We make search and disposal equipment for police and army teams, and sell it through dealers in some twenty countries.
Those dealers now ask for a compact, radio-controlled, tracked bomb disposal robot that a two-person crew can take out of a van.

1. Build 150 a year.
2. Weigh 55 kg ready to run, so that two people can lift it.
3. Pass a 500 mm gap. Stow in a van bay 1,600 mm long and 1,250 mm high with nothing taken off.
4. Climb indoor stairs with steps 180 mm high and 280 mm deep. Do at least 0.45 m/s on the level. Stay put on the stairs if power or radio fails.
5. Standing still, lift 15.9 kg at 457 mm ahead of the tracks, and 8 kg at full reach. Drive off with 5 kg held.
6. Take an object from a shelf 1,300 mm high, 400 mm ahead of the tracks. Work 30 degrees to either side without moving the vehicle.
7. Grip anything from a wire to a 130 mm pack.
8. Send pictures of the way ahead, the work and the gripped object, and sound. The work must be visible in the dark.
9. Run on 24 V for two hours of mixed work. Dealers must find replacement batteries in local stock, wherever they are.
10. Provide four firing circuits for the teams' own tools, two at the front and two near the gripped object, on 4 mm plugs. No single fault may fire one.
11. A stop button, or loss of the radio link, must cut all drives.
12. Work in rain, dust and mud.
13. Dealers repair with hand tools. Wearing parts must change without a return to us.

We have sheet metal, welding, machining, coating, printing and electronics assembly in house, and regular suppliers for castings, forgings, extrusions, rubber and plastic mouldings, gears, springs, heat treatment and plating.

**Design reasoning**

**1. What the stairs and the lifts ask.** I estimate the finished vehicle at 59.1 kg, or 580 N.
- Stairs: the steps slope at 33 degrees. With 5 kg held, 629 N x sin 33 = 343 N, which is 19 N m per track at 112.5 mm radius.
- Turning on dry concrete: 0.8 x 580 N x 196 mm / 372 mm = 244 N, or 27 N m per track, briefly.
- Shoulder: 8 kg at 1,473 mm gives 116 N m, and the arm itself about 85. Lifting 15.9 kg close in comes to about the same 200 N m.
- Elbow: 15.9 kg at 281 mm gives 44 N m, plus about 4 for the forearm.

**2. A prop instead of ballast.** At full reach, 8 kg exceeds what the vehicle's weight balances by about 58 N m (estimate). Ballast at the tail would have to weigh 58 / (9.81 x 0.47) = 13 kg, which the mass limit rules out. So a forked front frame swings down and stands on two polyurethane shoes, 554 mm ahead of the front axle.
- The shoes carry 105 N at 505 mm from the pivot, or 53 N m. The planetary motor is rated at 60 and its brake and clutch hold 80.
- At 80 N m the key in its 14 mm shaft presses on the hub with 80 / 0.007 / 46 mm² = 250 MPa, close to the yield of 6061, so the hub is steel, 42CrMo4.

**3. Tracks long enough for two steps.** Step edges lie 333 mm apart on the slope. With the axles 392 mm apart, the flat run is longer than this and cannot drop between two edges. The belt runs on bought pneumatic wheels, 220 mm across, which drive it by friction. A toothed drive would need special wheels. With 300 N in each run, the peak of 50 N m (444 N) needs a friction coefficient of 0.6. Lugs along both edges keep the belt on, and an acetal skid carries the upper run.

**4. Worm motors and a chain.** A 200 W worm gear motor gives 18 N m at 66 rpm, or 124 W. At 62% efficiency a worm does not surely lock, and on the stairs 19 x 13 / 19 = 13 N m would turn each motor back. So each has a spring brake on its tail that holds 20 N m at the output. It is 16 mm thick, weighs 0.25 kg and leaves 5 mm to the rear wall. Coupled straight to the axle the motor would fall short of 19 N m. A chain on 13 and 19 teeth raises it to 25. At the peak the chain pulls 50 N m / 28.9 mm = 1,730 N. Each axle runs in two 6004 bearings behind a lip seal.

**5. A welded hull under a bolted deck.** The 8 mm sides carry the rear axles, the nose cheeks with the front ones, the skids and electrical units; a 4 mm folded pan joins them. Sheet 5052 bends and welds well. The 8 mm deck carries the arm, so the whole turret is built on the bench. Two sealed lead-acid blocks of 12 V and 12 Ah lie low in the hull. Lithium cells would save several kilograms, but packs of one special shape are not in every dealer's local stock.

**6. An arm that slides in.** A fixed boom of the same reach, carried at the same angles, makes the vehicle 1,666 mm long, too much for the van. Carried steeper it would fit, but 457 mm ahead of the tracks its claw would hang over 700 mm above the ground. A 30 mm square tube therefore slides 300 mm inside a 45 mm one on acetal pads.
- The lift actuator pushes 6,000 N. Its lever is least, 53.5 mm, with the boom level, where the load is greatest: 321 N m against 200.
- It lies 54 mm beside the boom. At full thrust this bends the outer tube sideways by 34 MPa, and lifting, with the thrust along the tube, adds about 32, at a weld, beside which 6061 yields at about 115. That sets the 5 mm wall; the weld's fatigue life has yet to be worked out.
- The inner tube sees about 42 MPa where it leaves the outer one.
- With 8 kg at full stroke the pads drag with under 300 N, and the telescope actuator gives 1,000.

**7. A turret for aiming.** Aiming with the tracks would shift the vehicle and drag the prop's shoes sideways. A crossed roller bearing under the deck turns 45 degrees each way. The worm motor's 14 N m through 20 and 72 teeth gives 47 N m, enough to swing the fully loaded arm on a side slope of about 13 degrees.

**8. A light elbow.** Weight here costs lift. A worm motor like the turret's weighs 0.76 kg, gives 14 N m and would need another stage, with play at the claw. A strain wave set with a flat motor and its spur gears weighs about 0.6 kg: 0.14 N m x 84/18 x 0.95 x 160 x 0.62 = 62 N m. The set is rated at 52 and bears 64 on average, against 48 needed.

**9. A rolling claw.** The roll drive gives 6 x 2.2 x 0.97 = 12.8 N m; 15.9 kg held 70 mm off centre needs 11. A slip ring lets it turn endlessly. An M8 screw pulls both fingers shut with 2,400 N, which is 19 N m per finger when closed, or 111 N at the tips. Wide open, the links' angle raises this to about 54 N m, so the finger levers are 7075.

**10. Eyes.** A zoom camera with a lamp pans and tilts above the wrist. Its motors give 1.5 and 1 N m; 1 kg at 60 mm needs 0.6. One camera looks from the nose and one past the claw. A microphone sits on the nose.

**11. Power and firing.** Drives hang on a contactor, whose coil runs through the stop button and a switch that the processor opens when the link is lost. Should the processor hang, they would run on, so the coil also passes a relay on a modem output that drops with the link. The arming has an output of its own, or driving would arm the firing circuits. A firing pair stays shorted until its own relay pulls in. That takes the key, an arming relay that the modem works by itself, and the processor's command. A relay stuck in would fire its pair at the next arming. So the arming relay pulls in only through a break contact of each of the four, whose contacts are force-guided, and then holds itself. A command stuck on isn't found this way, as its relay pulls in only once armed, and then fires its pair. A relay that pulls in by a fault while armed still fires at once, too. So the team arms only for the shot, with everyone clear. To rule this out, each pair needs a second relay with a command of its own; relays, commands and board have to be worked out. A 10 ohm resistor limits the current to 2.4 A in a short, and to about 2 A with a tool and its leads. The boom's harness hangs in a loop for the telescope, and another loop passes the elbow.

**Making**
- Hull, radio box, brackets: laser-cut and folded 5052; the hull is welded and powder coated.
- Deck, cheeks, skis, flat covers: laser-cut 6061, with bearing seats and threads made on the mill.
- Joint housings, clevis, claw body: milled 6061. Bearing seats that share a piece are made in line; the elbow's two seats lie in separate covers, which are dowelled.
- Axles: turned C45 with ground journals. Gears are hobbed.
- Boom tubes and crossbar: sawn stock, drilled.
- Turret hood and the two small electrical boxes: printed PA12, which needs no tool at 150 a year.
- Tracks: natural rubber on a bought endless aramid belt, the one piece that needs a mould.
- Bought: wheels, motors, actuators, reducer, bearings, lip seals, batteries, cameras and radios.

**Assembly and service**
1. Weld and coat the hull. Fit rear axles, motors and chains, then batteries and electronics.
2. Hang the front frame between the nose cheeks.
3. Build the turret on the deck, set its gears, and screw the deck down.
4. Fit skids, wheels and tracks with the cheeks slid back and the tyres let down. Pump up, tension with the jack screws, tighten the cheeks and close the lid.
5. Build the arm on the bench, pin it on, and add the radio.
6. Batteries come out through the front lid. Each wheel is held by one M8 screw.

**Check against the brief**
- 150 a year: the processes are in house or with regular suppliers; the hours per vehicle are still to be added up.
- Mass 55 kg: missed, 59.1 kg estimated. The lead-acid blocks, 7.4 kg, are the price of local stock. Lithium iron phosphate blocks of the same size, about 1.5 kg each, would save 4.4 kg, which leaves 0.3 kg for a stronger claw; whether that is enough, local stock, current limit and balance must be checked. They lie 123 mm behind the front axle, so the vehicle balances 4.4 x 9.81 x 0.123 = 5.3 N m less, and the prop carries 63.3 x 505 / 554 = 57.7 N m. That is too close to its motor's 60 to rest on an estimate: the balance must be worked out from weighed pieces, or the motor must be stronger.
- Gap 500 mm: met, 450 mm.
- Van bay: met, 1,376 x 1,110 mm of the 1,600 x 1,250, with the boom 15 degrees up.
- Speed: met by calculation, 0.53 m/s against 0.45, at the motor's rated 66 rpm through 13 and 19 teeth.
- Stairs: drive torque met, 25 against 19 N m. The first step is higher than the front axle (180 against 128 mm), so cleats and frame must lift the nose: to be tested. The flat run covers two edges for only 392 - 333 = 59 mm of each step, so the balance in between, up and down, must be worked out. Holding still: brake torque met, 20 against 13 N m at each motor; the tracks' grip on the steps is to be tested.
- Lifts of 15.9 and 8 kg: the joint drives suffice by calculation; stability to be tested, and only with the frame down. Friction at the fingertips, 2 x 111 x 0.7 = 155 N, falls just short of 156 N, and there the elbow would need 58 N m, over the reducer's 52. Heavy objects belong in the fingers' bow. A slip would drop a bomb, so a sure grip on 15.9 kg is missed: the claw must pull twice as hard. Its 22 mm motor already fills the roll spindle, so spindle and bearings must be worked out anew with motor, screw and levers.
- Driving with 5 kg: to be tested. The controller allows 6 kg with the frame raised, but only with the boom drawn in. Run out level, 6 kg would tip it by 58 - 2 x 9.81 x 1.152 = 35 N m, or 41 with the lighter batteries. So the controller limits the load by reach and turret angle, and keeps the frame down above that limit. Run out level the limit is 2 kg, which asks 23 N m of the 8 x 9.81 x 1.152 - 58 = 32 that the vehicle balances. The 9 N m left, with the centre of mass about 0.2 m up (estimate), bear 9 / 0.2 = 45 N of braking; with the lighter batteries 4 N m are left, which bear 20. But at a stop or a lost link the drive brakes drop in, and hold back with up to 2 x 20 x 19 / 13 / 0.1125 = 520 N if the ground grips. From full speed this may tip the vehicle forward, so with a load held the controller also caps the speed; how low must be calculated, then tested. Run out empty, the boom leaves 32 / 0.2 = 160 N, so the cap must apply there too, which it doesn't yet.
- Shelf: met in reach, 530 mm ahead at 1,300 mm. What it can lift there with the frame raised, close to a cupboard, is to be tested.
- Sideways work: 45 degrees, but 30 with the boom run out; stability to be tested.
- Grip: met for a wire, as the fingers' liners touch when closed. The opening is met, 152 mm at the tips. A 130 mm pack enters only the last 26 mm of the fingers, which then splay and tend to push it out, so holding it is to be tested.
- Pictures and sound: provided; range and night view to be tested.
- 24 V and local batteries: met with two common 12 V lead-acid blocks; with the lighter ones, local stock is to be checked.
- Two hours: to be tested. 288 Wh allows 144 W at best, less at this discharge rate.
- Firing: missed while armed, when a single fault of a relay or its command still fires its pair; otherwise provided in the circuit, to be tested.
- Stop and link loss: provided in the circuit, to be tested.
- Rain, dust and mud: to be tested. The arm's electrical box is drained, not sealed, and a muddy belt may slip on its tyres at peak torque. If it does, it needs more than 300 N of tension, and axles and jack screws must be checked for that.
- Hand-tool repair: met for wheels, tracks and batteries; to be tested for pads, bushes and bearings.
- Other weak spots: the elbow's cable bends tightly with the forearm raised far, and a hard turn may push the track against its lugs. Before release the cable needs a longer loop, and the side load on the lugs a calculation.

**What is still open**
The model that follows doesn't have the stronger claw, the second firing relays, the lighter batteries, the longer loop of the elbow's cable or the speed cap for an empty boom yet. All five hold up its release, and so does the calculation of the side load on the lugs.

design.py (build123d, millimetres) builds the pieces and their assembly, and ends with product, the parts list, where each made piece names the folder of its shop programs. Its other words: bodies: what moves as one, the first standing still; joins: how the copies of a body hold; joints: a tree, each at 0 in the pose drawn; after: joints that move first; stops: copies that meet at the end of a range; loops: pins that close a linkage; couples: gears, screws, belts and cables; cables: drawn only; order: each copy with the way it comes from, and how far; show: about six seconds of the product at work; carries: the load of its use; yearly: how many are made in a year; spec: the ratings, loads, sizes and flows of such a product; drives: what moves each axis; tools: tool points with their payload; unit: two parts of one bought reducer or screw; tolerances: datums, sizes and fits that matter, by piece. Part 1 of 6:

FILE: design.py
"""Tracked bomb disposal robot: hull, front frame, turret, telescopic boom, elbow, rolling claw, camera head and radio."""
import math
from collections import defaultdict, namedtuple
from contextlib import contextmanager
from functools import cache

from build123d import *


X, Y, Z = Vector(1, 0, 0), Vector(0, 1, 0), Vector(0, 0, 1)
CUT, HERE = Mode.SUBTRACT, Location()
LEFT, RIGHT = -1, 1  # the robot faces -x, so its left side is -y
SIDES = {LEFT: "left", RIGHT: "right"}
LEAD_IN = 0.5  # chamfer on seats, spigots and shaft ends
K5, SHEET_PLAY, TUBE_PLAY = 0.01, 0.3, 0.2  # over size of a bearing's journal; room on each side of a bent tray, and of a plug in a raw tube
WAY_D = 8.5  # holes for cables
SLOT_PLAY = (0.05, 1)  # across and along the slot for the second of two dowels
DOWEL_POSITION = 0.015  # zone for the holes of dowels that carry load, and so both stay round

# ---- Running gear
AXLE_X, TRACK_Y = 196, 186
TYRE_D, TYRE_W, BEAD_D, RIM_D, RIM_W = 220, 62, 82, 100, 52
TRACK_W, TRACK_T, TRACK_HUMP = 78, 5, 8
CLEATS, CLEAT_H, CLEAT_FOOT, CLEAT_TIP = 36, 13, 9, 5
LUG_W, LUG_H, LUG_T, LUG_GUSSET = 26, 34, 7.5, (18, 9, 7)
CARCASS_W, CARCASS_AT = 75, (1.5, 3)  # the ply of cord, from the belt's inner face; one edge stands on the mould's floor
AXLE_Z = TYRE_D / 2 + TRACK_T + CLEAT_H
HUMP_R = (AXLE_X ** 2 + TRACK_HUMP ** 2) / (2 * TRACK_HUMP) + TYRE_D / 2
AXLE_D, WHEEL_SEAT_D, WHEEL_HUB_L, WASHER_T = 20, 17, 30, 2
HOUSING_D, HOUSING_L, HOUSING_PCD = 58, 57, 46
HOUSING_PILOT, HOUSING_FLANGE, HOUSING_FLANGE_T, HOUSING_FLANGE_PCD = 50, 84, 6, 70  # of the drive axle's housing
IDLER_BEARING_AT, DRIVE_BEARING_AT, CIRCLIP_AT, SEAL_AT = (17, 35), (-5, 35), 47, 50  # from the face that the housing is screwed to
AXLE_TAIL, IDLER_TAIL, SPROCKET_KEY_AT = -38, 15, -28
SKID_L, SKID_WAIST, SKID_T, SKID_POST_X, SKID_POST_D, SKID_WINDOW = 140, 116, 16, 40, 25, 36
SKID_CLEAR = 8  # over the lower run: the tyres sink 4 under the robot, so the skid bears only on a kerb or a stair
CHAIN_PITCH, CHAIN_ROLLER, CHAIN_LINKS, CHAIN_TEETH, CHAIN_Y = 9.525, 6.35, 40, (13, 19), 83  # ISO 606 06B-1
CHAIN_CENTRES = 113.9  # closes 40 pitches on 13 and 19 teeth
MOTOR_X, MOTOR_Y = AXLE_X - CHAIN_CENTRES, 62
BRACKET_T, BRACKET_W, BRACKET_FOOT, BRACKET_TOP = 4, 76, 46, 38

# ---- Hull
FRONT, REAR, HULL_Y, BELLY, DECK_Z = -200, 275, 103, 72, 270
SIDE_T, PAN_T, PAN_R, PAN_LIP, DECK_T = 8, 4, 5, 24, 8
GASKET_T, GASKET_GAP = 1.5, 1.2  # free, and squeezed by a fifth
INNER_Y, FLOOR, RIM_Z = HULL_Y - SIDE_T, BELLY + PAN_T, DECK_Z - DECK_T - GASKET_GAP
LID_END, SEAM, DECK_Y = -58, 0.5, 105
RAIL_W, RAIL_SCREW_X, RAIL_SCREW_Y = 28, 8, 50  # under the seam of lid and deck
BATTERY, BATTERY_X = (98, 151, 95), (-124, -22)  # 12 V 12 Ah block
STRAP_T, STRAP_W, STRAP_FOOT, STRAP_SCREW_Y = 1.5, 30, 93, 86
FOAM, FOAM_GAP = (25, 80, 14), 12  # pad on each battery, free and squeezed; the tabs pass under the strap beside it
BUFFER = (6, 80, 50)  # foam between the batteries, free; it takes up their tolerance
TRAY_X, TRAY_Z, TRAY_T, TRAY_LIP = (140, 250), 180, 2, 22
MAIN_BOARD, MAIN_BOARD_X, BOARD_T, BOARD_EDGE, STANDOFF_H = (104, 150), 195, 1.6, 5, 8
MAIN_PLUGS = {"supply": (38, 54), "drives": (38, 34), "stop": (38, 14), "limiter": (28, 14), "key": (38, -2), "outlet": (38, -20), "radio": (38, -48),
              "turret": (-42, 56), "telescope": (-42, 38), "shoulder": (-42, 22), "arm": (-42, 5), "controllers": (-42, -12), "nose": (-42, -30), "tools": (-42, -52)}
CONTROLLER, CONTROLLER_AT, CONTACTOR, CONTACTOR_AT = (80, 60, 22), (-20, 216), (44, 36, 30), (62, 212)
MINUS_BAR, MINUS_BAR_AT, LIMITER, LIMITER_AT = (40, 24, 14), (114, 200), (50, 30, 16), (172, 232)
PANEL_Z, PANEL_LOW = 228, 197  # two rows on the rear wall
PANEL = {"Main switch": (68, PANEL_Z, 22), "Stop button": (24, PANEL_Z, 22), "Fuse holder": (-14, PANEL_Z, 16), "Charge fuse": (-43, PANEL_Z, 16), "Charge socket": (-72, PANEL_Z, 16),
         "Logic breaker": (46, PANEL_LOW, 12), "Board breaker": (5, PANEL_LOW, 12), "Arming key": (-29, PANEL_LOW, 16)}  # y, z and thread
NOSE_CAMERA, NOSE_CAMERA_AT, MICROPHONE_AT, WINDSCREEN_D = (36, 36, 22), (-8, 229), (58, 242), 42
RED_POSTS = [(y, z) for y in (-44, -80) for z in (236, 212)]
BLACK_POSTS = [(-62, z) for z in (224, 200)]
FRAME_PLUG_AT, OUTLET_PLUG_AT, DECK_SOCKET_AT, PLUG_EXIT = (-84, 212), (194, 232), (226, 78), 17
FRAME_CLAMP_AT = (-168, 176)  # on the right cheek
STRIP_Y, STRIP_Z, STRIP_T = 84, (179, 191), 3
CLAMP_AT = (92, 236)
VENTS_AT = [(x, 240) for x in (-170, 222)]  # on the right side: they let out the gas of charging

# ---- Front frame
NOSE_X, NOSE_Z, NOSE_D, NOSE_WALL, NOSE_SEAT = -245, 160, 66, 2.5, 62
CHEEK_T, CHEEK_END, CHEEK_Z = 8, -95, (100, 190)
CHEEK_TRAVEL, JACK_X, JACK_Z, JACK_H, JACK_T = 5, (-86, -72), 150, 36, 10  # both cheeks slide alike, and their jack screws set 300 N in each run of the tracks
SKI_T, SKI_Y = 8, 92.5  # inner face
CAP_SPIGOT, CAP_FLANGE, TRUNNION_D, TRUNNION_L, TRUNNION_BORE, CAP_PCD = 12, 4, 30, 17, 20, 48
CAP_Y = SKI_Y - CAP_FLANGE - CAP_SPIGOT
TORQUE_HUB_D, TORQUE_HUB_L, TORQUE_HUB_PCD, TORQUE_FLANGE = 56, 30, 45, 6
SKI_TIP, SKI_HEEL, SKI_PIN = (-462, 88), (-262, 84), (-438, 111)
ARM_Z, ARM_W, ARM_PAD_X, ARM_PAD_Y = (101, 121), 21, (-312, -252), 42
BLOCK_X, BLOCK_Y, BLOCK_SLAB, BLOCK_WAIST, BLOCK_BOLT_Y = (-322, -281), 46, 8, 4, 64
BAR_X, BAR, BAR_L, BAR_GROOVE = -535, 20, 440, (5, 3)
BAR_Z, ARM_Y = sum(ARM_Z) / 2, SKI_Y - ARM_W / 2
TINE_Y, TINE_W, TINE_T, TINE_R, TINE_L, TINE_HEEL, TINE_RISE = 51, 38, 6, 12, 238, 79, 6
STAY_W, STAY_T, STAY_L, STAY_BOLT_AT = 16, 3, 205, 192
SHOE = (24, 30, 4)  # under each tine's tip: it lands before the stay's screw
CORNER_T = 4

# ---- Turret and shoulder
TURRET_X, TURRET_R, TURRET_Z, TURRET_T = 40, 88, DECK_Z + 1, 12
TURRET_TOP = TURRET_Z + TURRET_T
SLEW_BORE, SLEW_D, SLEW_W, SLEW_INNER_PCD, SLEW_OUTER_PCD, SLEW_GAP = 55, 120, 15, 65, 105, (79, 91)  # crossed roller bearing
SLEW_Z = DECK_Z - DECK_T - SLEW_W
HUB_BORE, HUB_PILOT, GEAR_PILOT, GEAR_PCD = 26, 40, 32, 42
TURRET_SEAL = (75, 90, DECK_T)  # DIN 3760, flush with the deck
HUB_SEAL_D, HUB_SEAL_T, HUB_CABLES = 27, 6, {"lift": (5, -5, 4), "boom": (6, 1, -6), "telescope": (3.5, -6, -4), "sensor": (3, 5, 4)}  # each cable's diameter and place
TURRET_MODULE, TURRET_TEETH, TURRET_FACE, TURRET_GEAR_Z, PINION_ANGLE = 1.5, (20, 72), 10, 233, 45
PINION_AT = Vector(TURRET_X, 0) + Vector(TURRET_MODULE * sum(TURRET_TEETH) / 2, 0).rotate(Axis.Z, PINION_ANGLE)
PILLAR_H, PILLARS, MOTOR_PLATE_T = 40, [(127, 8), (127, 82), (60, 82)], 5
MOTOR_PLATE_Z = DECK_Z - DECK_T - PILLAR_H - MOTOR_PLATE_T
SHOULDER_X, SHOULDER_Z, SHOULDER_POSE, SHOULDER_PIN_D, SENSOR_SEAT = 125, 336, 15, 16, 6.02
CLEVIS_R, CLEVIS_Y, CLEVIS_GAP, CLEVIS_BASE = 24, 35.5, 23.7, 21
FOOT_PIN, LIFT_Y, LIFT_PIN, LIFT_PIN_D = (30, 296), 54, (345, -3), 10
FORK_Y, FORK_SLOT, FOOT_X, FOOT_H = (21, 74), (42.8, 65.2), (19, 68), 14
LIFT_SHORT, LIFT_STROKE, LIFT_MOTOR_OFF = 250, 150, 45
HOOD_X, HOOD_Y, HOOD_TOP, HOOD_WALL = (8, 92), (-70, 18), 312, 3

# ---- Boom: x runs from the shoulder along the boom, +y is the robot's left
OUTER, OUTER_WALL, OUTER_X = 45, 5, (-22, 558)  # the wall bears the lift actuator's offset too: 66 MPa at the fork's weld
INNER, INNER_WALL, INNER_X, STROKE = 30, 3, (50, 757), 300
PLUG_END, SADDLE_X, SADDLE_H, SADDLE_T, WIPER_T = 46, (100, 352), 12, 2, 2
PAD, PAD_STUD, PAD_STUD_X, PAD_X = (32, 22, 1.8), (8, 3.2), 9, (68, 540)  # 172 apart at full stroke
PAD_SHIM = 0.6  # picked from 0.2 to 1 for the tubes at hand, to leave 0.1 over each pad
RAM_Y, RAM_D, RAM_ROD, RAM_BOX, RAM_END, RAM_EYE, RAM_STAY_X = 38, 25, 16, (30, 76), 542, 572, (520, 532)
RAM_MOTOR_X, RAM_MOTOR_D, RAM_MOTOR_TOP = 52, 36, 50
RAM_SPACER, BOX_SPACER = (8.4, 14, 42), (5.3, 10, 30)  # they pass one wall of the tube, so that the bolts clamp the other
ARM_BOX_X, ARM_BOX_W, ARM_BOX_Z, ARM_BOX_WALL, ARM_LID_T, ARM_SOCKET_Z = (592, 762), 46, (27, 60), 2.5, 4, 44
ARM_BOARD, ARM_BOARD_Z = (136, 36), 38
ARM_PLUGS = {"hull": (56, 0), "power": (-57, 0), "signals": (-47, 0)}
ELBOW_X, ELBOW_Z, ELBOW_POSE = 892, -13, 43
ELBOW_BLOCK_END, ELBOW_SPIGOT = 787, 46
PLATE_Y, PLATE_T, PLATE_R, PLATE_START, PLATE_COVER_T, SQUARE = 32, 12, 20, 759, 2.5, 13

# ---- Forearm: x runs from the elbow toward the claw
ELBOW_BOX_X, ELBOW_HALF, ELBOW_COVER_T = (-98, 37), 30, 6
ELBOW_Y = ELBOW_HALF - ELBOW_COVER_T
WAVE_D, WAVE_W, WAVE_PCD, WAVE_CUP_D, WAVE_CUP_L, WAVE_RATIO = 70, 7.5, 62, 50.4, 21.3, 160  # strain wave cup set of size 20
WAVE_BOSS_D, WAVE_BOSS_T, WAVE_BOSS_BORE, WAVE_BOSS_PCD, WAVE_CAM_PCD, WAVE_CLAMP_T = 32, 4.3, 16, 24, 29, 2.5
WAVE_Y, HUMP_X, HUMP_END = -6.5, 24, -4  # the circular spline's seat, and the swelling round it on the right side
CAM_Y, FLANGE_Y, FLANGE_T, ENCODER_RING = WAVE_Y - WAVE_W + 0.3, WAVE_Y + WAVE_CUP_L, 6, (20, 32, 3)
ELBOW_MODULE, ELBOW_TEETH, ELBOW_GEAR_Y = 0.8, (18, 38, 84), (-21.5, -17.5)  # pinion, idler and gear
IDLER_X, IDLER_PIN = -ELBOW_MODULE * sum(ELBOW_TEETH[1:]) / 2, (6, 18)
ELBOW_MOTOR_X, ELBOW_MOTOR_Y, ELBOW_WEB = IDLER_X - ELBOW_MODULE * sum(ELBOW_TEETH[:2]) / 2, -10.5, 3
LOOM_Y, LOOM_Z, LOOM_W = 17, 22, 7  # floor, height and width of the channel to the wrist
SPUR_MODULE, ROLL_TEETH, BACKLASH = 1, (20, 44), 0.1
TERMINAL_X, TERMINAL_Y, TERMINAL_T, TERMINAL_WALL, SOCKET_AT, POST_X = (-70, -12), 27, 9, 3, (-53, 2), -33
ARM_POSTS = {"Red terminal": [(POST_X, 18), (POST_X, -6)], "Black terminal": [(POST_X, 6), (POST_X, -18)]}
POST_WAY, SOCKET_TURN = (-38, 12), 60  # the plug's mouth is turned so far from ahead to the left
PLUG_Z, PLUG_BRACKET_X, PLUG_BRACKET_T = 62, (23, 37), 3
WRIST_X, WRIST_STEP, WRIST_Y, WRIST_Z, WRIST_COVER_T = (37, 98), 45, 34, (-49, 30), 3
WRIST_ROOM_X, WRIST_ROOM_Y, WRIST_ROOM_Z, WRIST_WAY = 41, 26, (-46, 25), (20, 15)
ROLL_Z, ROLL_PLATE_T, ROLL_NOSE_END, ROLL_BOSS_END, ROLL_BOSS_D = 3, 4, 119, 132, 50
ROLL_MOTOR_Z = ROLL_Z - SPUR_MODULE * sum(ROLL_TEETH) / 2
ROLL_GEAR_X, ROLL_FACE, ROLL_BEARING_X, SPINDLE_D, CLAW_MOTOR_X = 103, 8, (111.5, 125), 30, 128
CLAW_CAMERA_AT, CLAW_CAMERA_PITCH, CLAW_CAMERA_ARM_T, CLAW_CAMERA_WAY = (112, -92), 26, 3, (62, -13)  # low enough to look past the claw's body

# ---- Claw: x as on the forearm, z from the roll axis
CLAW_X, CORE_END, CLAW_END, CLAW_Y, CORE_Z, CLAW_PLATE_T, CORE_WALL = 152, 201, 207, 44, 19, 5, (8, 10)
CLAW_HUB_D, CLAW_FLANGE_D, CLAW_SET_X, CLAW_RING_X = 50, 60, 141, (135.5, 137.5)
PIVOT, PIVOT_D, LEVER_W, LEVER_T, LEVER_Z = (170, 23), 6, 16, 6, 24.3
LEVER_HOLES = [(220, 13.5), (230, 11.5)]
ROOT_X, ROOT_GAP, FINGER_H, FINGER_TIP, FINGER_OPEN = (215, 235), 0.6, 27, 345, 25
TEETH_X, TOOTH_PITCH, TOOTH_R = (311, 341), 5, 2
LINER_T, LEVER_PIN = 1.5, (5, 10)  # rubber on the gripping faces; the shoulder of the levers' screws
FINGER_GROOVES = [(x, 10 - 0.06 * (x - TEETH_X[0])) for x in range(TEETH_X[0], TEETH_X[1] + 1, TOOTH_PITCH)]
NUT_PIN, FINGER_PIN, LINK_W, LINK_T, LINK_PIN_D, NUT_L, NUT_Z, NUT_RIB = (180, 9.5), (208, 17), 9, 3, 4, 16, 6, 8
NUT_OVERTRAVEL = 1.2  # room beyond where the tips meet: it takes up the play of pins and links
LINK_L = math.dist(NUT_PIN, FINGER_PIN)
OPEN_PIN = Vector(PIVOT) + (Vector(FINGER_PIN) - Vector(PIVOT)).rotate(Axis.Z, FINGER_OPEN)
NUT_TRAVEL = math.floor(10 * (OPEN_PIN.X - math.sqrt(LINK_L ** 2 - (OPEN_PIN.Y - NUT_PIN[1]) ** 2) - NUT_PIN[0])) / 10
SCREW_D, SCREW_PITCH, SCREW_HEAD_X, SCREW_END, SCREW_WASHER_T = 8, 1.25, (133, 147), 202, 1

# ---- Camera head: z from the head's underside, then from the tilt axis
PAN_X, PAN_Z, PEDESTAL_D, PEDESTAL_H, NECK_D, NECK_H, PAN_MOTOR_Z = 68, 100, 60, 30, 38, 61, 47
PAN_STOP_R, PAN_STOP, PAN_STOP_DEEP = 24, (4, 45), 7  # a pin that the hub's set screw meets at 170 degrees
PAN_HUB_D, PAN_HUB_T = 40, 8
HEAD_X, HEAD_Y, HEAD_H, HEAD_R, HEAD_PLATE_T = (-59, 18), 25, 92, 6, 6
TILT_X, TILT_Z, TILT_POSE = -4, 62, 10
CAMERA_X, CAMERA_Y, CAMERA_Z, CAMERA_BACK_T, VISOR_END, VISOR_T = (-30, 36), (-80, -26), (-24, 26), 3, 48, 2
LENS_Y, LAMP_Y, LAMP_Z, LAMP_D, LAMP_X = -54.5, -53, 52, 44, (-8, 46)

# ---- Radio and power outlet
RADIO_X, RADIO_Y, RADIO_Z, RADIO_T, RADIO_R, RADIO_LID_LIP = (187, 270), (-217, -45), (295, 475), 2, 3, 14
MOUNT_X, MOUNT_Y, MOUNT_WALL = (198, 254), (-200, 30), 3
WHIPS_AT, WHIP_L, COAX_AT = [(226, -60), (232, -121)], 635, (253, -190)
RADIO_GLAND_AT = (226, 322)  # in the right wall
MAST_X, MAST_Y, MAST_BRACKET, MAST_BRACKET_T, MAST_RISE, MAST_L = 228, -170, (32, 34, 72), 3, 96, 535
MODEM, MODEM_AT, TRANSMITTER, TRANSMITTER_AT = (120, 64, 26), (-131, 350), (80, 50, 20), (-131, 425)
OUTLET_X, OUTLET_Y, OUTLET_Z, OUTLET_T, OUTLET_LEG, OUTLET_SWITCH_X = (112, 184), -176, (274, 314), 3, 232, 150

# ---- Motors, as sold
WormMotor = namedtuple("WormMotor", "length width height end can_d can_l holes thread shaft out boss key")
Planetary = namedtuple("Planetary", "d gear length pcd count thread shaft out boss key")
DRIVE_MOTOR = WormMotor(90, 76, 60, 38, 58, 132, (26, 26), 6, 14, 26, 30, 16)
TURRET_MOTOR = WormMotor(72, 54, 40, 26, 38, 60, (17, 17), 5, 14, 26, 24, 16)
TILT_MOTOR = WormMotor(36, 26, 20, 12, 19, 24, (8, 9), 3, 6, 15, 9, 0)
FRAME_MOTOR = Planetary(60, 76, 146, CAP_PCD, 4, 5, 14, 64, 32, 28)
ELBOW_MOTOR = Planetary(45, 22, 37, 23, 3, 3, 5, 11, 17, 0)
ROLL_MOTOR = Planetary(32, 33, 56, 26, 3, 3, 8, 18, 16, 12)
CLAW_MOTOR = Planetary(22, 32, 66, 18.5, 3, 2, 6, 14, 14, 0)
PAN_MOTOR = Planetary(22, 34, 52, 18.5, 3, 2, 6, 22, 14, 0)
BEARINGS = {"6004": (20, 42, 12), "F6902": (15, 28, 7), "F6903": (17, 30, 7), "6702": (15, 21, 4), "6804": (20, 32, 7), "6806": (30, 42, 7)}
SEATS = {size: outside - (0.02 if outside > 40 else 0.01) for size, (_, outside, _) in BEARINGS.items()}  # M7 to N7 in aluminium
PAN_SEAT = BEARINGS["6804"][1] + 0.02  # H7: the head's bearing slides in with its hub, and is set in retaining compound
BEARING_FLANGE, CIRCLIP, CIRCLIP_GROOVE = (2.5, 1.5), (44.4, 1.75), (44.5, 1.85)  # over a flanged bearing's diameter, and thick; DIN 472 for a bore of 42

BOOM = Pos(SHOULDER_X, 0, SHOULDER_Z) * Rot(0, 0, 180) * Rot(0, -SHOULDER_POSE, 0)
FOREARM = BOOM * Pos(ELBOW_X, 0, ELBOW_Z) * Rot(0, ELBOW_POSE, 0)
CLAW = FOREARM * Pos(0, 0, ROLL_Z)
HEAD = FOREARM * Pos(PAN_X, 0, PAN_Z)
CAMERA = HEAD * Pos(TILT_X, 0, TILT_Z) * Rot(0, TILT_POSE, 0)


# ======== Features that many pieces share
AXES = {"X": X, "Y": Y, "Z": Z}
PITCH = {2: 0.4, 3: 0.5, 4: 0.7, 5: 0.8, 6: 1, 8: 1.25}
CLEARANCE = {2: 2.4, 2.9: 3.4, 3: 3.4, 4: 4.5, 5: 5.5, 6: 6.6, 8: 9}
HEAD_D = {2: 3.8, 2.9: 5.5, 3: 5.5, 4: 7, 5: 8.5, 6: 10, 8: 13}
KEY_W = {8: 2, 10: 3, 14: 5}  # DIN 6885, by the shaft
CLINCH = {3: (4.2, 6.3, 1.5), 4: (5.4, 7.9, 2), 6: (8.7, 11, 4)}  # shank, body and height of a self-clinching nut
BASE = (Align.CENTER, Align.CENTER, Align.MIN)
TOP = (Align.CENTER, Align.CENTER, Align.MAX)


def both(half, middle=0):
    return middle - half, middle + half


def mid(span):
    return sum(span) / 2


def across(axis, at):
    """The sketch plane square to an axis; its coordinates are the other two, in the order x, y, z."""
    return {"X": Plane.YZ.offset(at), "Y": Plane.XZ.offset(-at), "Z": Plane.XY.offset(at)}[axis]


def facing(way, origin, x_dir=None):
    """A place whose z points that way."""
    return Plane(origin, x_dir or (Y if abs(Vector(way).X) > 0.9 else X - Vector(way) * Vector(way).X), way).location


def spots(way, points):
    return [facing(way, p) for p in points]


def ring(pcd, count, start=0, z=0, way=Z):
    return spots(way, [Vector(pcd / 2, 0, z).rotate(Axis.Z, start + 360 * k / count) for k in range(count)])


def point(frame, x=0, y=0, z=0):
    return (frame * Pos(x, y, z)).position


def heading(frame, way):
    return point(frame, *way) - frame.position


def outline(*corners):
    """A polygon through (x, y) or, rounded, (x, y, radius)."""
    ends, edges = [], []
    for before, here, after in zip(corners[-1:] + corners[:-1], corners, corners[1:] + corners[:1]):
        p, r = Vector(here[:2]), here[2] if len(here) > 2 else 0
        a, b = (Vector(before[:2]) - p).normalized(), (Vector(after[:2]) - p).normalized()
        half = math.radians(a.get_angle(b)) / 2
        ends.append((p + a * r / math.tan(half), p + b * r / math.tan(half)))
        if r:
            edges.append(Edge.make_three_point_arc(ends[-1][0], p + (a + b).normalized() * r * (1 / math.sin(half) - 1), ends[-1][1]))
    edges += [Edge.make_line(p[1], q[0]) for p, q in zip(ends, ends[1:] + ends[:1]) if (p[1] - q[0]).length > 1e-6]
    face = Face(Wire(edges))
    return face if face.normal_at().Z > 0 else -face


def wrapped(*circles):
    """The outline of a string drawn counter-clockwise round circles (x, y, radius)."""
    turns = [math.atan2(b[1] - a[1], b[0] - a[0]) - math.acos((a[2] - b[2]) / math.dist(a[:2], b[:2])) for a, b in zip(circles, circles[1:] + circles[:1])]
    on = lambda c, t: Vector(c[0] + c[2] * math.cos(t), c[1] + c[2] * math.sin(t))
    edges = []
    for k, c in enumerate(circles):
        edges.append(Edge.make_three_point_arc(on(c, turns[k - 1]), on(c, turns[k - 1] + (turns[k] - turns[k - 1]) % math.tau / 2), on(c, turns[k])))
        edges.append(Edge.make_line(on(c, turns[k]), on(circles[(k + 1) % len(circles)], turns[k])))
    return Face(Wire(edges))


def oblong(a, b, r=0):
    return outline((a[0], b[0], r), (a[1], b[0], r), (a[1], b[1], r), (a[0], b[1], r))


def beside(line, by):
    """A line's corners, moved so far to its left."""
    line = [Vector(p) for p in line]
    normals = [Z.cross((b - a).normalized()) for a, b in zip(line, line[1:])]
    return [tuple(p + (a + b) * (by / (1 + a.dot(b))))[:2] for p, a, b in zip(line, normals[:1] + normals, normals + normals[-1:])]


def folded(t, r, *line):
    """The section of sheet t thick, bent with the inner radius r along a centre line."""
    ways = [Vector(b) - Vector(a) for a, b in zip(line, line[1:])]
    turns, faces = [0, *[a.cross(b).Z for a, b in zip(ways, ways[1:])], 0], []
    for side in (1, -1):
        faces += [(*p, 0 if abs(turn) < 1e-9 else r if turn * side > 0 else r + t) for p, turn in zip(beside(line, side * t / 2), turns)][::side]
    return outline(*faces)


def slab(face, axis, span, mode=Mode.ADD):
    """Extrudes an outline along an axis, from one coordinate to another."""
    extrude(across(axis, min(span)) * face, abs(span[1] - span[0]), dir=AXES[axis], mode=mode)


def block(x, y, z, r=0, axis="Z", mode=Mode.ADD):
    """A box between coordinates, with its edges along one axis rounded."""
    spans = dict(X=x, Y=y, Z=z)
    span = spans.pop(axis)
    slab(oblong(*spans.values(), r), axis, span, mode)


def rod(d, axis, span, *centres, mode=Mode.ADD):
    """Cylinders along an axis, between two coordinates."""
    with Locations(*[facing(AXES[axis], across(axis, min(span)).from_local_coords(c)) for c in centres or [(0, 0)]]):
        Cylinder(d / 2, abs(span[1] - span[0]), align=BASE, mode=mode)


def lathe(*corners, at=HERE, mode=Mode.ADD):
    """Revolves a half section about z: corners (diameter, z) or, chamfered, (diameter, z, chamfer)."""
    points = []
    for before, here, after in zip(corners[-1:] + corners[:-1], corners, corners[1:] + corners[:1]):
        p = Vector(here[0] / 2, here[1])
        points += [p + (Vector(q[0] / 2, q[1]) - p).normalized() * here[2] for q in (before, after)] if len(here) > 2 else [p]
    add(at * Solid.revolve(Plane.XZ * Face(Wire.make_polygon(points)), 360, Axis.Z), mode=mode)


def seat(d, depth, place):
    """A bore with a lead-in, down from a place on a face."""
    lathe((0, 0), (d + 2 * LEAD_IN, 0), (d, -LEAD_IN), (d, -depth), (0, -depth), at=place, mode=CUT)


def holes(d, depth, places):
    with Locations(*places):
        Cylinder(d / 2, depth, align=TOP, mode=CUT)


def thread(d, depth, places):
    """Blind tapped holes, with the drill's run-out under the thread."""
    holes(d, depth, places)
    holes(d - PITCH[d], depth + 2 * PITCH[d], places)


class Screws(namedtuple("Screws", "kind d length grip places")):
    """A pattern of screws. Each place lies under a head with z pointing out; grip is what the shank passes before its thread bites."""

    def at(self, *frames):
        return self._replace(places=[frame * p for frame in frames for p in self.places])

    def within(self, frame):
        return self.at(frame.inverse())

    def down(self, depth):
        return [p * Pos(0, 0, -depth) for p in self.places]


def drill(screws, sink=0, head=True):
    """Clearance holes for a pattern, with countersinks, or counterbores where the heads are sunk."""
    holes(CLEARANCE[screws.d], screws.grip, screws.places)
    if sink:
        holes(HEAD_D[screws.d] + 1, sink, screws.down(-sink))
    if screws.kind == "Sunk" and head:
        with Locations(*screws.places):
            Cone(screws.d / 2, 1.12 * screws.d, 0.62 * screws.d, align=TOP, mode=CUT)


def tap(screws, through=0):
    """Tapped holes for a pattern: blind, or through a wall of that thickness."""
    if through:
        holes(screws.d, through, screws.down(screws.grip))
    else:
        thread(screws.d, screws.length - screws.grip + 1.5 * PITCH[screws.d], screws.down(screws.grip))


class Dowels(namedtuple("Dowels", "d length deep places")):
    """A pattern of dowels. Each place lies in the joint's face, with z out of the piece that the pin is pressed so deep into."""

    @property
    def tight(self):
        """The under-size reamer for that piece; the other one is reamed H7."""
        return round(self.d - 0.02, 2)


def ream(dowels, through=0):
    """Holes for dowels: blind where they are pressed in, or through the piece that goes over them."""
    holes(dowels.d if through else dowels.tight, through or dowels.deep + 1, [p * Pos(0, 0, through) for p in dowels.places])


def locate(dowels, through):
    """Through a piece that goes over two dowels: a reamed hole for the first, and for the second a slot that points at it."""
    (first, second), (wide, long) = dowels.places, [dowels.d + play for play in SLOT_PLAY]
    ream(dowels._replace(places=[first]), through)
    extrude(facing(heading(second, Z), second.position, first.position - second.position) * oblong(both(long / 2), both(wide / 2), wide / 2), through, mode=CUT)


def clinch(screws, t):
    """Holes for a pattern's clinch nuts, in sheet t thick."""
    holes(CLINCH[screws.d][0], t, screws.down(screws.grip))


def keyseat(d, width, length, z):
    """A closed keyway on the +x side of a shaft, to DIN 6885."""
    slab(oblong(both(width / 2), both(length / 2, z), width / 2), "X", (d / 2 - key_depth(width), d), CUT)


def key_depth(width):
    return {2: 1.2, 3: 1.8, 5: 3, 6: 3.5}[width]


def key_top(d, width):
    return d / 2 + width - key_depth(width) + 0.3


def keyway(d, width, span):
    block((0, key_top(d, width)), both(width / 2 + 0.02), span, mode=CUT)


@cache
def teeth(module, count):
    """An involute wheel of 20 degrees with a tooth on +x."""
    pitch = module * count / 2
    base, root, tip = pitch * math.cos(math.radians(20)), pitch - 1.25 * module, pitch + module
    involute = lambda r: math.tan(math.acos(base / r)) - math.acos(base / r)
    half = lambda r: (math.pi * module / 2 - BACKLASH) / (2 * pitch) + involute(pitch) - involute(max(r, base))
    on = lambda r, a: Vector(r * math.cos(a), r * math.sin(a))
    low, edges = max(base, root), []
    for k in range(count):
        a = math.tau * k / count
        for side in (-1, 1):
            edges.append(Edge.make_three_point_arc(*[on(r, a + side * half(r)) for r in (low, (low + tip) / 2, tip)]))
            if low > root:
                edges.append(Edge.make_line(on(root, a + side * half(root)), on(low, a + side * half(low))))
        edges.append(Edge.make_three_point_arc(*[on(tip, a + s * half(tip)) for s in (-1, 0, 1)]))
        edges.append(Edge.make_three_point_arc(on(root, a + half(root)), on(root, a + math.pi / count), on(root, a + math.tau / count - half(root))))
    face = Face(Wire(edges))
    return face if face.normal_at().Z > 0 else -face


def flat(shaft_d):
    """From a motor shaft's axis to its flat."""
    return shaft_d / 2 - 0.5


def grub(d, length, tip, way=X):
    """A set screw that comes from one way, with its tip at a point."""
    return Screws("Set", d, length, 0, [facing(way, Vector(tip) + way * length)])


def grub_hole(screws, above=4):
    holes(screws.d, screws.length + above + 1, screws.down(-above))


def face_holes(motor):
    """The tapped holes in a motor's face."""
    if isinstance(motor, WormMotor):
        return spots(Z, [(x, y, 0) for x in both(motor.holes[0]) for y in both(motor.holes[1])])
    return ring(motor.pcd, motor.count, 45 if motor.count == 4 else 0)


def motor_screws(motor, kind, length, grip, frame):
    return Screws(kind, motor.thread, length, grip, [frame * p * Pos(0, 0, grip) for p in face_holes(motor)])


def case_holes(size):
    """The corner holes of a board or module."""
    return [(x, y) for x in both(size[0] / 2 - BOARD_EDGE) for y in both(size[1] / 2 - BOARD_EDGE)]


def case_screws(size, kind, d, length, grip, frame):
    return Screws(kind, d, length, grip, [frame * p for p in spots(-Z, [(x, y, -grip) for x, y in case_holes(size)])])


def chain_pins():
    """The chain's pins, clockwise from the top of the motor's sprocket."""
    r1, r2 = [CHAIN_PITCH / 2 / math.sin(math.pi / n) for n in CHAIN_TEETH]
    a = math.asin((r1 - r2) / CHAIN_CENTRES)
    run, wrap = CHAIN_CENTRES * math.cos(a) / CHAIN_PITCH, CHAIN_TEETH[1] * (0.5 - a / math.pi)
    pins = []
    for s in range(CHAIN_LINKS):
        if s < run:
            pins.append(Vector(r1 * math.sin(a), r1 * math.cos(a)) + Vector(math.cos(a), -math.sin(a)) * s * CHAIN_PITCH)
        elif s < run + wrap:
            pins.append(Vector(CHAIN_CENTRES, 0) + Vector(0, r2).rotate(Axis.Z, -math.degrees(a) - (s - run) * 360 / CHAIN_TEETH[1]))
        elif s < 2 * run + wrap:
            pins.append(Vector(CHAIN_CENTRES + r2 * math.sin(a), -r2 * math.cos(a)) - Vector(math.cos(a), math.sin(a)) * (s - run - wrap) * CHAIN_PITCH)
        else:
            pins.append(Vector(0, -r1).rotate(Axis.Z, math.degrees(a) - (s - 2 * run - wrap) * 360 / CHAIN_TEETH[0]))
    return pins


def bearing_of(v):
    return math.degrees(math.atan2(v.Y, v.X))


# ======== Places of units, and patterns of screws
# Screws and set screws without a lock nut are set in medium threadlocker, which also seals those that pass the hull.
# Axle housings, motor brackets, the slewing ring and the arm's metal covers are bedded in flange sealant.
def outboard(side, x, y, z):
    """A place on one side of the robot, with z pointing outward and x to the rear."""
    return facing(Y * side, (x, side * y, z))


REAR_AXLE = {s: outboard(s, AXLE_X, HULL_Y, AXLE_Z) for s in SIDES}
FRONT_AXLE = {s: outboard(s, -AXLE_X, HULL_Y + CHEEK_T, AXLE_Z) for s in SIDES}
REAR_SEAT = TRACK_Y - WHEEL_HUB_L / 2 - HULL_Y
FRONT_SEAT = REAR_SEAT - CHEEK_T
MOTOR_PHASE = bearing_of(min(chain_pins(), key=lambda p: p.X))
AXLE_PHASE = bearing_of(max(chain_pins(), key=lambda p: p.X) - X * CHAIN_CENTRES)
DRIVE_AT = {s: outboard(s, MOTOR_X, MOTOR_Y, AXLE_Z) * Rot(0, 0, 180) for s in SIDES}
BRACKET_AT = {s: Pos(MOTOR_X, s * MOTOR_Y, FLOOR) * Rot(0, 0, 90 - 90 * s) for s in SIDES}
HOUSING_SCREWS = Screws("Sunk", 6, 20, SIDE_T, ring(HOUSING_PCD, 4, 45, -SIDE_T, -Z))
FLANGE_SCREWS = Screws("Cap", 6, 14, HOUSING_FLANGE_T, ring(HOUSING_FLANGE_PCD, 4, 45, HOUSING_FLANGE_T))
DRIVE_SCREWS = {s: motor_screws(DRIVE_MOTOR, "Cap", 12, BRACKET_T, DRIVE_AT[s]) for s in SIDES}
LARGE_WASHERS = {5: (5.3, 15, 1), 6: (6.4, 18, 1.6), 8: (8.4, 24, WASHER_T)}  # ISO 7093
BRACKET_GRIP = PAN_T + LARGE_WASHERS[6][2]
BRACKET_SCREWS = Screws("Button", 6, 14, BRACKET_GRIP, spots(-Z, [(x, y, -BRACKET_GRIP) for x in both(26) for y in (-16, -36)]))
CHEEK_GRIP = CHEEK_T + LARGE_WASHERS[6][2]
CHEEK_SCREWS = {s: Screws("Hex", 6, 16, CHEEK_GRIP, [outboard(s, x, HULL_Y + CHEEK_GRIP, z) for x in (-142, -110) for z in (114, 176)]) for s in SIDES}
JACK_AT = {s: outboard(s, 0, HULL_Y, JACK_Z) for s in SIDES}
JACK_SCREWS = Screws("Cap", 5, 16, JACK_T, spots(Z, [(mid(JACK_X), y, JACK_T) for y in both(12)]))
JACK = grub(5, 35, (CHEEK_END, 0, JACK_T / 2))
POST_L = TRACK_Y - SKID_T / 2 - HULL_Y
SKID_SCREWS = Screws("Cap", 8, 100, WASHER_T + SKID_T + POST_L, spots(Z, [(x, 0, SKID_T / 2 + WASHER_T) for x in both(SKID_POST_X)]))
SKID_AT = {s: Pos(0, s * TRACK_Y, AXLE_Z) * Rot(0, 0, 90 + 90 * s) * Rot(90, 0, 0) for s in SIDES}
STRAP_SCREWS = Screws("Cap", 4, 6, STRAP_T, spots(Z, [(0, y, STRAP_T) for y in both(STRAP_SCREW_Y)]))  # the front strap comes off through the hatch; the rear battery slides out from under its own
STRAP_AT = [Pos(x, 0, FLOOR) * Rot(0, 0, turn) for x, turn in zip(BATTERY_X, (180, 0))]
TRAY_SCREWS = {s: Screws("Sunk", 4, 12, SIDE_T + SHEET_PLAY, [outboard(s, x, HULL_Y, TRAY_Z + 15) for x in both(40, mid(TRAY_X))]) for s in SIDES}
MAIN_BOARD_AT = Pos(MAIN_BOARD_X, 0, TRAY_Z + TRAY_T + STANDOFF_H)
MAIN_BOARD_SCREWS = Screws("Button", 3, 6, BOARD_T, spots(Z, [(x, y, BOARD_T) for x, y in case_holes(MAIN_BOARD)]))
CONTROLLER_ON = {s: facing(-Y * s, (CONTROLLER_AT[0], s * INNER_Y, CONTROLLER_AT[1])) for s in SIDES}
CONTROLLER_SCREWS = {s: case_screws(CONTROLLER, "Sunk", 4, 12, SIDE_T, CONTROLLER_ON[s]) for s in SIDES}
CONTACTOR_ON = facing(Y, (CONTACTOR_AT[0], -INNER_Y, CONTACTOR_AT[1]))
CONTACTOR_SCREWS = case_screws(CONTACTOR, "Sunk", 4, 12, SIDE_T, CONTACTOR_ON)
MINUS_BAR_ON = facing(Y, (MINUS_BAR_AT[0], -INNER_Y, MINUS_BAR_AT[1]))
MINUS_BAR_SCREWS = case_screws(MINUS_BAR, "Sunk", 4, 12, SIDE_T, MINUS_BAR_ON)
LIMITER_ON = facing(-Y, (LIMITER_AT[0], INNER_Y, LIMITER_AT[1]))
LIMITER_SCREWS = case_screws(LIMITER, "Sunk", 4, 12, SIDE_T, LIMITER_ON)
CLAMP_ON = outboard(LEFT, CLAMP_AT[0], HULL_Y, CLAMP_AT[1])
FRAME_CLAMP_ON = outboard(RIGHT, FRAME_CLAMP_AT[0], HULL_Y + CHEEK_T, FRAME_CLAMP_AT[1])
CLAMP_SCREWS = Screws("Button", 4, 10, 4, spots(Z, [(0, y, 4) for y in both(10)]))
BULKHEADS_ON = {RIGHT: facing(Y, (FRAME_PLUG_AT[0], HULL_Y, FRAME_PLUG_AT[1]), -X), LEFT: facing(-Y, (OUTLET_PLUG_AT[0], -HULL_Y, OUTLET_PLUG_AT[1]), Z)}
STRIP_SCREWS = Screws("Button", 4, 8, STRIP_T, spots(-X, [(FRONT - STRIP_T, y, mid(STRIP_Z)) for y in both(STRIP_Y - 8)]))
EDGE_Y, END_X = HULL_Y - SIDE_T / 2, (FRONT + 17, REAR - 17)
LID_SCREWS = Screws("Sunk", 4, 16, DECK_T + GASKET_GAP, spots(Z, [(x, y, DECK_Z) for x in (-152, -70) for y in both(EDGE_Y)] + [(END_X[0], y, DECK_Z) for y in (-62, 0, 62)] + [(LID_END - RAIL_SCREW_X, y, DECK_Z) for y in both(RAIL_SCREW_Y)]))
DECK_SCREWS = Screws("Sunk", 4, 16, DECK_T + GASKET_GAP, spots(Z, [(x, y, DECK_Z) for x in (-46, 2, 50, 98, 191, 260) for y in both(EDGE_Y)] + [(END_X[1] + 2, y, DECK_Z) for y in (-50, 0, 50)] + [(LID_END + RAIL_SCREW_X, y, DECK_Z) for y in both(RAIL_SCREW_Y)]))
NOSE_CAMERA_ON = facing(-X, (FRONT, *NOSE_CAMERA_AT))
NOSE_CAMERA_SCREWS = Screws("Cap", 3, 10, PAN_T, spots(-Z, [(a, a, -PAN_T) for a in both(13.5)]))

CAP_AT = {s: outboard(s, NOSE_X, CAP_Y, NOSE_Z) for s in SIDES}
FRAME_MOTOR_SCREWS = motor_screws(FRAME_MOTOR, "Cap", 16, 10, HERE)
SKI_SCREWS = Screws("Sunk", 6, 20, SKI_T, ring(CAP_PCD, 4, 0, CAP_SPIGOT + CAP_FLANGE + SKI_T))
TUBE_SCREWS = Screws("Button", 4, 8, (NOSE_D - NOSE_SEAT) / 2, [Rot(0, 0, a) * facing(X, (NOSE_D / 2, 0, CAP_SPIGOT / 2)) for a in (112.5, 292.5)])
TORQUE_HUB_AT = outboard(LEFT, NOSE_X, HULL_Y + CHEEK_T, NOSE_Z)
TORQUE_SCREWS = Screws("Cap", 5, 14, TORQUE_FLANGE, ring(TORQUE_HUB_PCD, 6, 0, TORQUE_FLANGE))
TORQUE_GRUB = grub(5, 8, (0, FRAME_MOTOR.shaft / 2, 20), Y)
BLOCK_AT = {s: Pos(mid(BLOCK_X), 0, ARM_Z[1]) * Rot(0, 0, 90 - 90 * s) for s in SIDES}
BLOCK_H = NOSE_Z - ARM_Z[1]
BLOCK_SCREWS = Screws("Sunk", 6, 20, SKI_T, spots(Y, [(x, SKI_Y + SKI_T, 15) for x in both(9)]))
BLOCK_BOLT = Screws("Button", 8, 50, BLOCK_H - 3, [Pos(0, BLOCK_BOLT_Y, BLOCK_H - 3)])
ARM_AT = {s: Pos(0, 0, BAR_Z) * Rot(90 - 90 * s, 0, 0) for s in SIDES}
SKI_PINS = {s: Screws("Thumb", 6, 20, SKI_T, [outboard(s, SKI_PIN[0], SKI_Y + SKI_T, SKI_PIN[1])]) for s in SIDES}
BAR_SCREWS = Screws("Button", 6, 35, BAR, spots(-X, [(BAR_X - BAR / 2, y, BAR_Z) for y in both(ARM_Y)]))
CORNER_AT = {s: Pos(BAR_X, s * ARM_Y, BAR_Z) * Rot(90 - 90 * s, 0, 0) * Pos(0, 0, s * (BAR + CORNER_T) / 2) for s in SIDES}
CORNER_HOLES = [(0, 11), (32, 0)]
CORNER_SCREWS = {s: Screws("Button", 5, 14, CORNER_T, spots(Z, [(BAR_X + x, s * (ARM_Y + y), ARM_Z[1] + CORNER_T) for x, y in CORNER_HOLES])) for s in SIDES}
TINE_AT = {s: Pos(BAR_X - BAR / 2, s * TINE_Y, 0) for s in SIDES}
TINE_BOLT = Screws("Button", 6, 35, BAR + TINE_T, [facing(-X, (-TINE_T, 0, BAR_Z))])
STAY_AT = Pos(BAR_X - BAR / 2, 0, 0)
STAY_BOLT = Screws("Button", 6, 35, BAR + STAY_T, [facing(-X, (-STAY_T, 0, BAR_Z))])
BLADE = Pos(-TINE_T / 2, 0, TINE_HEEL) * Rot(0, TINE_RISE, 0)  # the middle of a tine's blade, from its heel
STAY_END_Y = TINE_Y - TINE_W / 2 + 10
STAY_SCREW = Screws("Button", 4, 8, STAY_T, [STAY_AT * BLADE * facing(-Z, (-STAY_BOLT_AT, STAY_END_Y, -TINE_T / 2 - STAY_T))])

TURRET = Pos(TURRET_X, 0, 0)
SLEW_SCREWS = Screws("Cap", 5, 16, SLEW_W - 5.4, ring(SLEW_OUTER_PCD, 8, 22.5, SLEW_Z + 5.4, -Z))
TURRET_SCREWS = Screws("Sunk", 5, 30, TURRET_TOP - SLEW_Z - SLEW_W, ring(SLEW_INNER_PCD, 8, 0, TURRET_TOP))
GEAR_SCREWS = Screws("Cap", 5, 20, TURRET_FACE, ring(GEAR_PCD, 4, 22.5, TURRET_GEAR_Z, -Z))
TURRET_MOTOR_AT = Pos(PINION_AT.X, PINION_AT.Y, MOTOR_PLATE_Z) * Rot(0, 0, 90)
TURRET_PINION_AT = Pos(PINION_AT.X, PINION_AT.Y, MOTOR_PLATE_Z) * Rot(0, 0, PINION_ANGLE + 180 - 180 / TURRET_TEETH[0])
TURRET_MOTOR_SCREWS = motor_screws(TURRET_MOTOR, "Button", 14, MOTOR_PLATE_T, TURRET_MOTOR_AT)
TURRET_PINION_GRUB = grub(4, 6, (0, TURRET_MOTOR.shaft / 2, 11), Y)
PILLAR_TOP_SCREWS = Screws("Sunk", 5, 16, DECK_T, spots(Z, [(*p, DECK_Z) for p in PILLARS]))
PILLAR_FOOT_SCREWS = Screws("Cap", 5, 14, MOTOR_PLATE_T, spots(-Z, [(*p, MOTOR_PLATE_Z) for p in PILLARS]))
CLEVIS_SCREWS = Screws("Sunk", 8, 25, TURRET_T, spots(-Z, [(x, y, TURRET_Z) for x in both(14, SHOULDER_X) for y in both(20)]))
CLEVIS_DOWELS = Dowels(10, 24, 12, spots(-Z, [(SHOULDER_X, y, TURRET_TOP) for y in both(27.5)]))  # with the foot's, they take the lift actuator's thrust and its offset
FOOT_DOWEL = Dowels(10, 24, 12, [Pos(57, 48, TURRET_TOP)])
FOOT_SCREWS = Screws("Sunk", 8, 25, FOOT_H, spots(Z, [(57, y, TURRET_TOP + FOOT_H) for y in both(16, 48)]))
HOOD_SCREWS = Screws("Cap", 4, 12, 4, spots(Z, [(x, y, TURRET_TOP + 4) for x, y in ((34, -60), (82, -60), (82, -24))]))
SENSOR_AT = outboard(LEFT, SHOULDER_X, CLEVIS_Y, SHOULDER_Z) * Rot(0, 0, 90)
SENSOR_SCREWS = Screws("Cap", 3, 10, 3, spots(Z, [(x, 0, 3) for x in both(17)]))
SENSOR_GRUB = grub(3, 4, (3, 0, CLEVIS_Y - 6))
LIFT_FOOT = Vector(FOOT_PIN[0], LIFT_Y, FOOT_PIN[1])
LIFT_EYE = point(BOOM, LIFT_PIN[0], -LIFT_Y, LIFT_PIN[1])
LIFT_AT = Plane(LIFT_FOOT, Y, LIFT_EYE - LIFT_FOOT).location
LIFT_OUT = (LIFT_EYE - LIFT_FOOT).length - LIFT_SHORT
SHOULDER_SCREW_L = 35

RAM_BOX_W = 2 * RAM_Y - OUTER
RAM_SCREWS = Screws("Cap", 5, 45, RAM_BOX_W + OUTER_WALL, spots(Y, [(38, OUTER / 2 + RAM_BOX_W, z) for z in both(9)]))
PLUG_SCREWS = Screws("Button", 5, 14, OUTER_WALL, spots(-Y, [(38, -OUTER / 2, z) for z in both(9)]))
PIN_GRUB = grub(6, 12, (1 - SHOULDER_PIN_D / 2, 0, 0), -X)
RAM_BOLT = Screws("Cap", 8, 75, RAM_Y + (RAM_ROD + INNER) / 2, [facing(Y, (RAM_EYE, RAM_Y + RAM_ROD / 2, 0))])
ELBOW_BLOCK_BOLTS = Screws("Cap", 6, 40, INNER, spots(Y, [(INNER_X[1] - x, INNER / 2, 0) for x in (12, 36)]))
ARM_BOX_BOLTS = Screws("Button", 5, 55, ARM_BOX_Z[0] + ARM_BOX_WALL - INNER / 2 + INNER_WALL + BOX_SPACER[2], spots(Z, [(x, 0, ARM_BOX_Z[0] + ARM_BOX_WALL) for x in (630, 700)]))
ARM_BOARD_AT = Pos(mid(ARM_BOX_X), 0, ARM_BOARD_Z)
ARM_BOARD_SCREWS = Screws("Tapping", 2.9, 9.5, BOARD_T, spots(Z, [(x, y, BOARD_T) for x, y in case_holes(ARM_BOARD)]))
ARM_LID_SCREWS = Screws("Tapping", 2.9, 9.5, 2, spots(Z, [(x, y, ARM_BOX_Z[1] + 2) for x in (ARM_BOX_X[0] + 5, ARM_BOX_X[1] - 5) for y in both(ARM_BOX_W / 2 - 5)]))
ARM_SOCKETS = [facing(-X, (ARM_BOX_X[0], 0, ARM_SOCKET_Z)), facing(X, (ARM_BOX_X[1], 0, ARM_SOCKET_Z))]
PLATE_AT = {s: Pos(0, 0, ELBOW_Z) * Rot(90 - 90 * s, 0, 0) for s in (1, -1)}
PLATE_SCREWS = Screws("Cap", 6, 16, 5.5, spots(Y, [(x, PLATE_Y + 5.5, z) for x, z in ((767, 0), (780, 11), (780, -11))]))
PLATE_DOWELS = Dowels(5, 20, 10, spots(Y, [(767, PLATE_Y, z) for z in both(12)]))  # they carry the forearm's moment

COVER_SCREWS = Screws("Button", 3, 8, PLATE_COVER_T, spots(Y, [(x, PLATE_Y + PLATE_T + PLATE_COVER_T, z) for x in (794, ELBOW_X + 6) for z in both(13)]))

ELBOW_SHIM_Y, ELBOW_BEARINGS = ELBOW_HALF + BEARING_FLANGE[1], {1: "F6903", -1: "F6902"}
ELBOW_BORE = facing(Y, (0, 0, 0))  # z along the elbow's axis
ELBOW_AXIS = Rot(0, -ELBOW_POSE, 0) * ELBOW_BORE  # stands still with the boom
SPLINE_SCREWS = Screws("Cap", 3, 14, WAVE_W, [p for p in ring(WAVE_PCD, 12, 0, WAVE_Y - WAVE_W, -Z) if abs(p.position.X) > 1])
CUP_SCREWS = Screws("Cap", 4, 12, WAVE_CLAMP_T + WAVE_BOSS_T, ring(WAVE_BOSS_PCD, 8, 0, FLANGE_Y - WAVE_BOSS_T - WAVE_CLAMP_T, -Z))
CAM_SCREWS = Screws("Button", 3, 14, CAM_Y - ELBOW_GEAR_Y[0], ring(WAVE_CAM_PCD, 4, 45, ELBOW_GEAR_Y[0], -Z))
IDLER_DOWEL = Dowels(*IDLER_PIN, IDLER_PIN[1] - 5, [facing(-Y, (IDLER_X, -ELBOW_Y, 0))])
IDLER_AT = ELBOW_BORE * Pos(IDLER_X, 0, 0) * Rot(0, 0, 180 / ELBOW_TEETH[1])
ELBOW_MOTOR_AT = facing(-Y, (ELBOW_MOTOR_X, ELBOW_MOTOR_Y, 0), -X)
ELBOW_MOTOR_SCREWS = motor_screws(ELBOW_MOTOR, "Sunk", 8, ELBOW_WEB, ELBOW_MOTOR_AT)
ELBOW_PINION_GRUB = grub(3, 4, (flat(ELBOW_MOTOR.shaft), 0, 4.7))
ELBOW_COVER_SCREWS = {s: Screws("Sunk", 3, 12, ELBOW_COVER_T, spots(Y * s, [(x, s * ELBOW_HALF, z) for x in (-92, -46, 31) for z in both(26)])) for s in (1, -1)}
ELBOW_DOWELS = {s: Dowels(4, 12, 6, spots(Y * s, [(x, s * ELBOW_Y, z) for x, z in ((-31, -26), (-82, 26))])) for s in (1, -1)}
READER_AT = facing(-Y, (-ENCODER_RING[1] / 2 - 0.5, ELBOW_Y, 0), -X)
READER_SCREWS = Screws("Sunk", 3, 10, ELBOW_COVER_T, spots(-Z, [(7, y, -ELBOW_COVER_T) for y in both(6)]))
TERMINAL_TOP = ELBOW_HALF + TERMINAL_T
ARM_SOCKET_ON = facing(Z, (*SOCKET_AT, TERMINAL_TOP)) * Rot(0, 0, SOCKET_TURN)
TERMINAL_SCREWS = Screws("Button", 3, 14, TERMINAL_T, spots(Z, [(x, y, TERMINAL_TOP) for x, y in ((-65, 20), (-65, -20), (-18, 4.5))]))
PLUG_BRACKET_SCREWS = Screws("Button", 3, 8, PLUG_BRACKET_T, spots(Z, [(PLUG_BRACKET_X[1] - 4, y, ELBOW_HALF + PLUG_BRACKET_T) for y in both(5)]))
WRIST_SCREWS = Screws("Cap", 5, 10, WRIST_ROOM_X - WRIST_X[0], spots(X, [(WRIST_ROOM_X, y, z) for y, z in ((-19, 20.5), (-19, -20.5), (10, 20.5), (19, -20.5))]))
WRIST_COVER_HOLES = [(56, 17), (89, 17), (56, -35), (72, -35), (89, -35)]
WRIST_COVER_SCREWS = {s: Screws("Button", 3, 8, WRIST_COVER_T, spots(Y * s, [(x, s * (WRIST_Y + WRIST_COVER_T), z) for x, z in WRIST_COVER_HOLES])) for s in (1, -1)}
ROLL_GROOVE_X = ROLL_BEARING_X[0] + BEARINGS["6806"][2], ROLL_BEARING_X[1] - CIRCLIP_GROOVE[1]  # two circlips part the bearings
ROLL_NOSE_X = WRIST_X[1] + ROLL_PLATE_T
ROLL_NOSE_SCREWS = Screws("Cap", 4, 25, ROLL_NOSE_END - 4.5 - WRIST_X[1], spots(X, [(ROLL_NOSE_END - 4.5, y, z) for y in both(28.5) for z in (24, -42.5)]))
ROLL_DOWELS = Dowels(4, 12, 8, spots(-X, [(ROLL_NOSE_X, y, -22) for y in both(26)]))  # they set the centres of the roll gears
ROLL_AXIS = facing(X, (0, 0, ROLL_Z), -Z)  # z along the roll axis, x toward the pinion
ROLL_MOTOR_AT = facing(X, (WRIST_X[1], 0, ROLL_MOTOR_Z), -Z)
ROLL_MOTOR_SCREWS = motor_screws(ROLL_MOTOR, "Sunk", 8, ROLL_PLATE_T, ROLL_MOTOR_AT)
ROLL_PINION_AT = facing(X, (ROLL_GEAR_X - 0.5, 0, ROLL_MOTOR_Z), -Z) * Rot(0, 0, 180 / ROLL_TEETH[0])
ROLL_PINION_GRUB = grub(4, 4, (0, ROLL_MOTOR.shaft / 2, ROLL_FACE + 3.2), Y)
SLIP_RING_SCREWS = Screws("Button", 3, 5, 2, spots(Z, [(0, y, WRIST_ROOM_X + 2) for y in both(10.5)]))
CLAW_CAMERA_ON = facing(-Y, (CLAW_CAMERA_AT[0], -WRIST_Y - 1 - CLAW_CAMERA_ARM_T, CLAW_CAMERA_AT[1])) * Rot(0, 0, CLAW_CAMERA_PITCH)
CLAW_CAMERA_ARM_SCREWS = Screws("Cap", 3, 8, CLAW_CAMERA_ARM_T, spots(-Y, [(110, -WRIST_Y - 1 - CLAW_CAMERA_ARM_T, z) for z in (-34, -10)]))
CLAW_CAMERA_SCREWS = Screws("Cap", 3, 6, 3, spots(Z, [(0, y, 3) for y in (-9, 16)]))
CLAW_MOTOR_SCREWS = motor_screws(CLAW_MOTOR, "Cap", 6, 3, Pos(0, 0, CLAW_MOTOR_X))
SCREW_GRUB = grub(4, 4, (flat(CLAW_MOTOR.shaft), 0, SCREW_HEAD_X[0] + 5))
HUB_GRUBS = grub(5, 10, (SPINDLE_D / 2 - 1, 0, CLAW_SET_X)).at(*[Rot(0, 0, a) for a in (0, 90, 180, 270)])
CORE_SCREWS = Screws("Cap", 4, 16, CORE_WALL[0], ring(40, 4, 45, CLAW_X + CORE_WALL[0]))
CLAW_AXIS = facing(X, (0, 0, 0), -Z)
CLAW_PLATE_SCREWS = Screws("Sunk", 4, 12, CLAW_PLATE_T, spots(Z, [(x, y, CORE_Z + CLAW_PLATE_T) for x in (158, 195) for y in both(CLAW_Y - 5.5)]))
LEVER_SCREWS = Screws("Fitted", 4, LEVER_PIN[1] + 8, LEVER_PIN[1], spots(Z, [(*p, LEVER_Z + LEVER_T) for p in LEVER_HOLES]) + spots(-Z, [(*p, -LEVER_Z - LEVER_T) for p in LEVER_HOLES]))
FLIP = {1: HERE, -1: Rot(180, 0, 0)}

PEDESTAL_AT = Pos(PAN_X, 0, WRIST_Z[1])
PEDESTAL_SCREWS = Screws("Cap", 4, 25, 20, ring(49, 4, 45, 20))
PAN_MOTOR_SCREWS = motor_screws(PAN_MOTOR, "Cap", 6, 3, Pos(0, 0, PAN_MOTOR_Z))
PAN_HUB_SCREWS = Screws("Sunk", 3, 14, PAN_HUB_T, ring(31, 3, 90, -PAN_HUB_T, -Z))
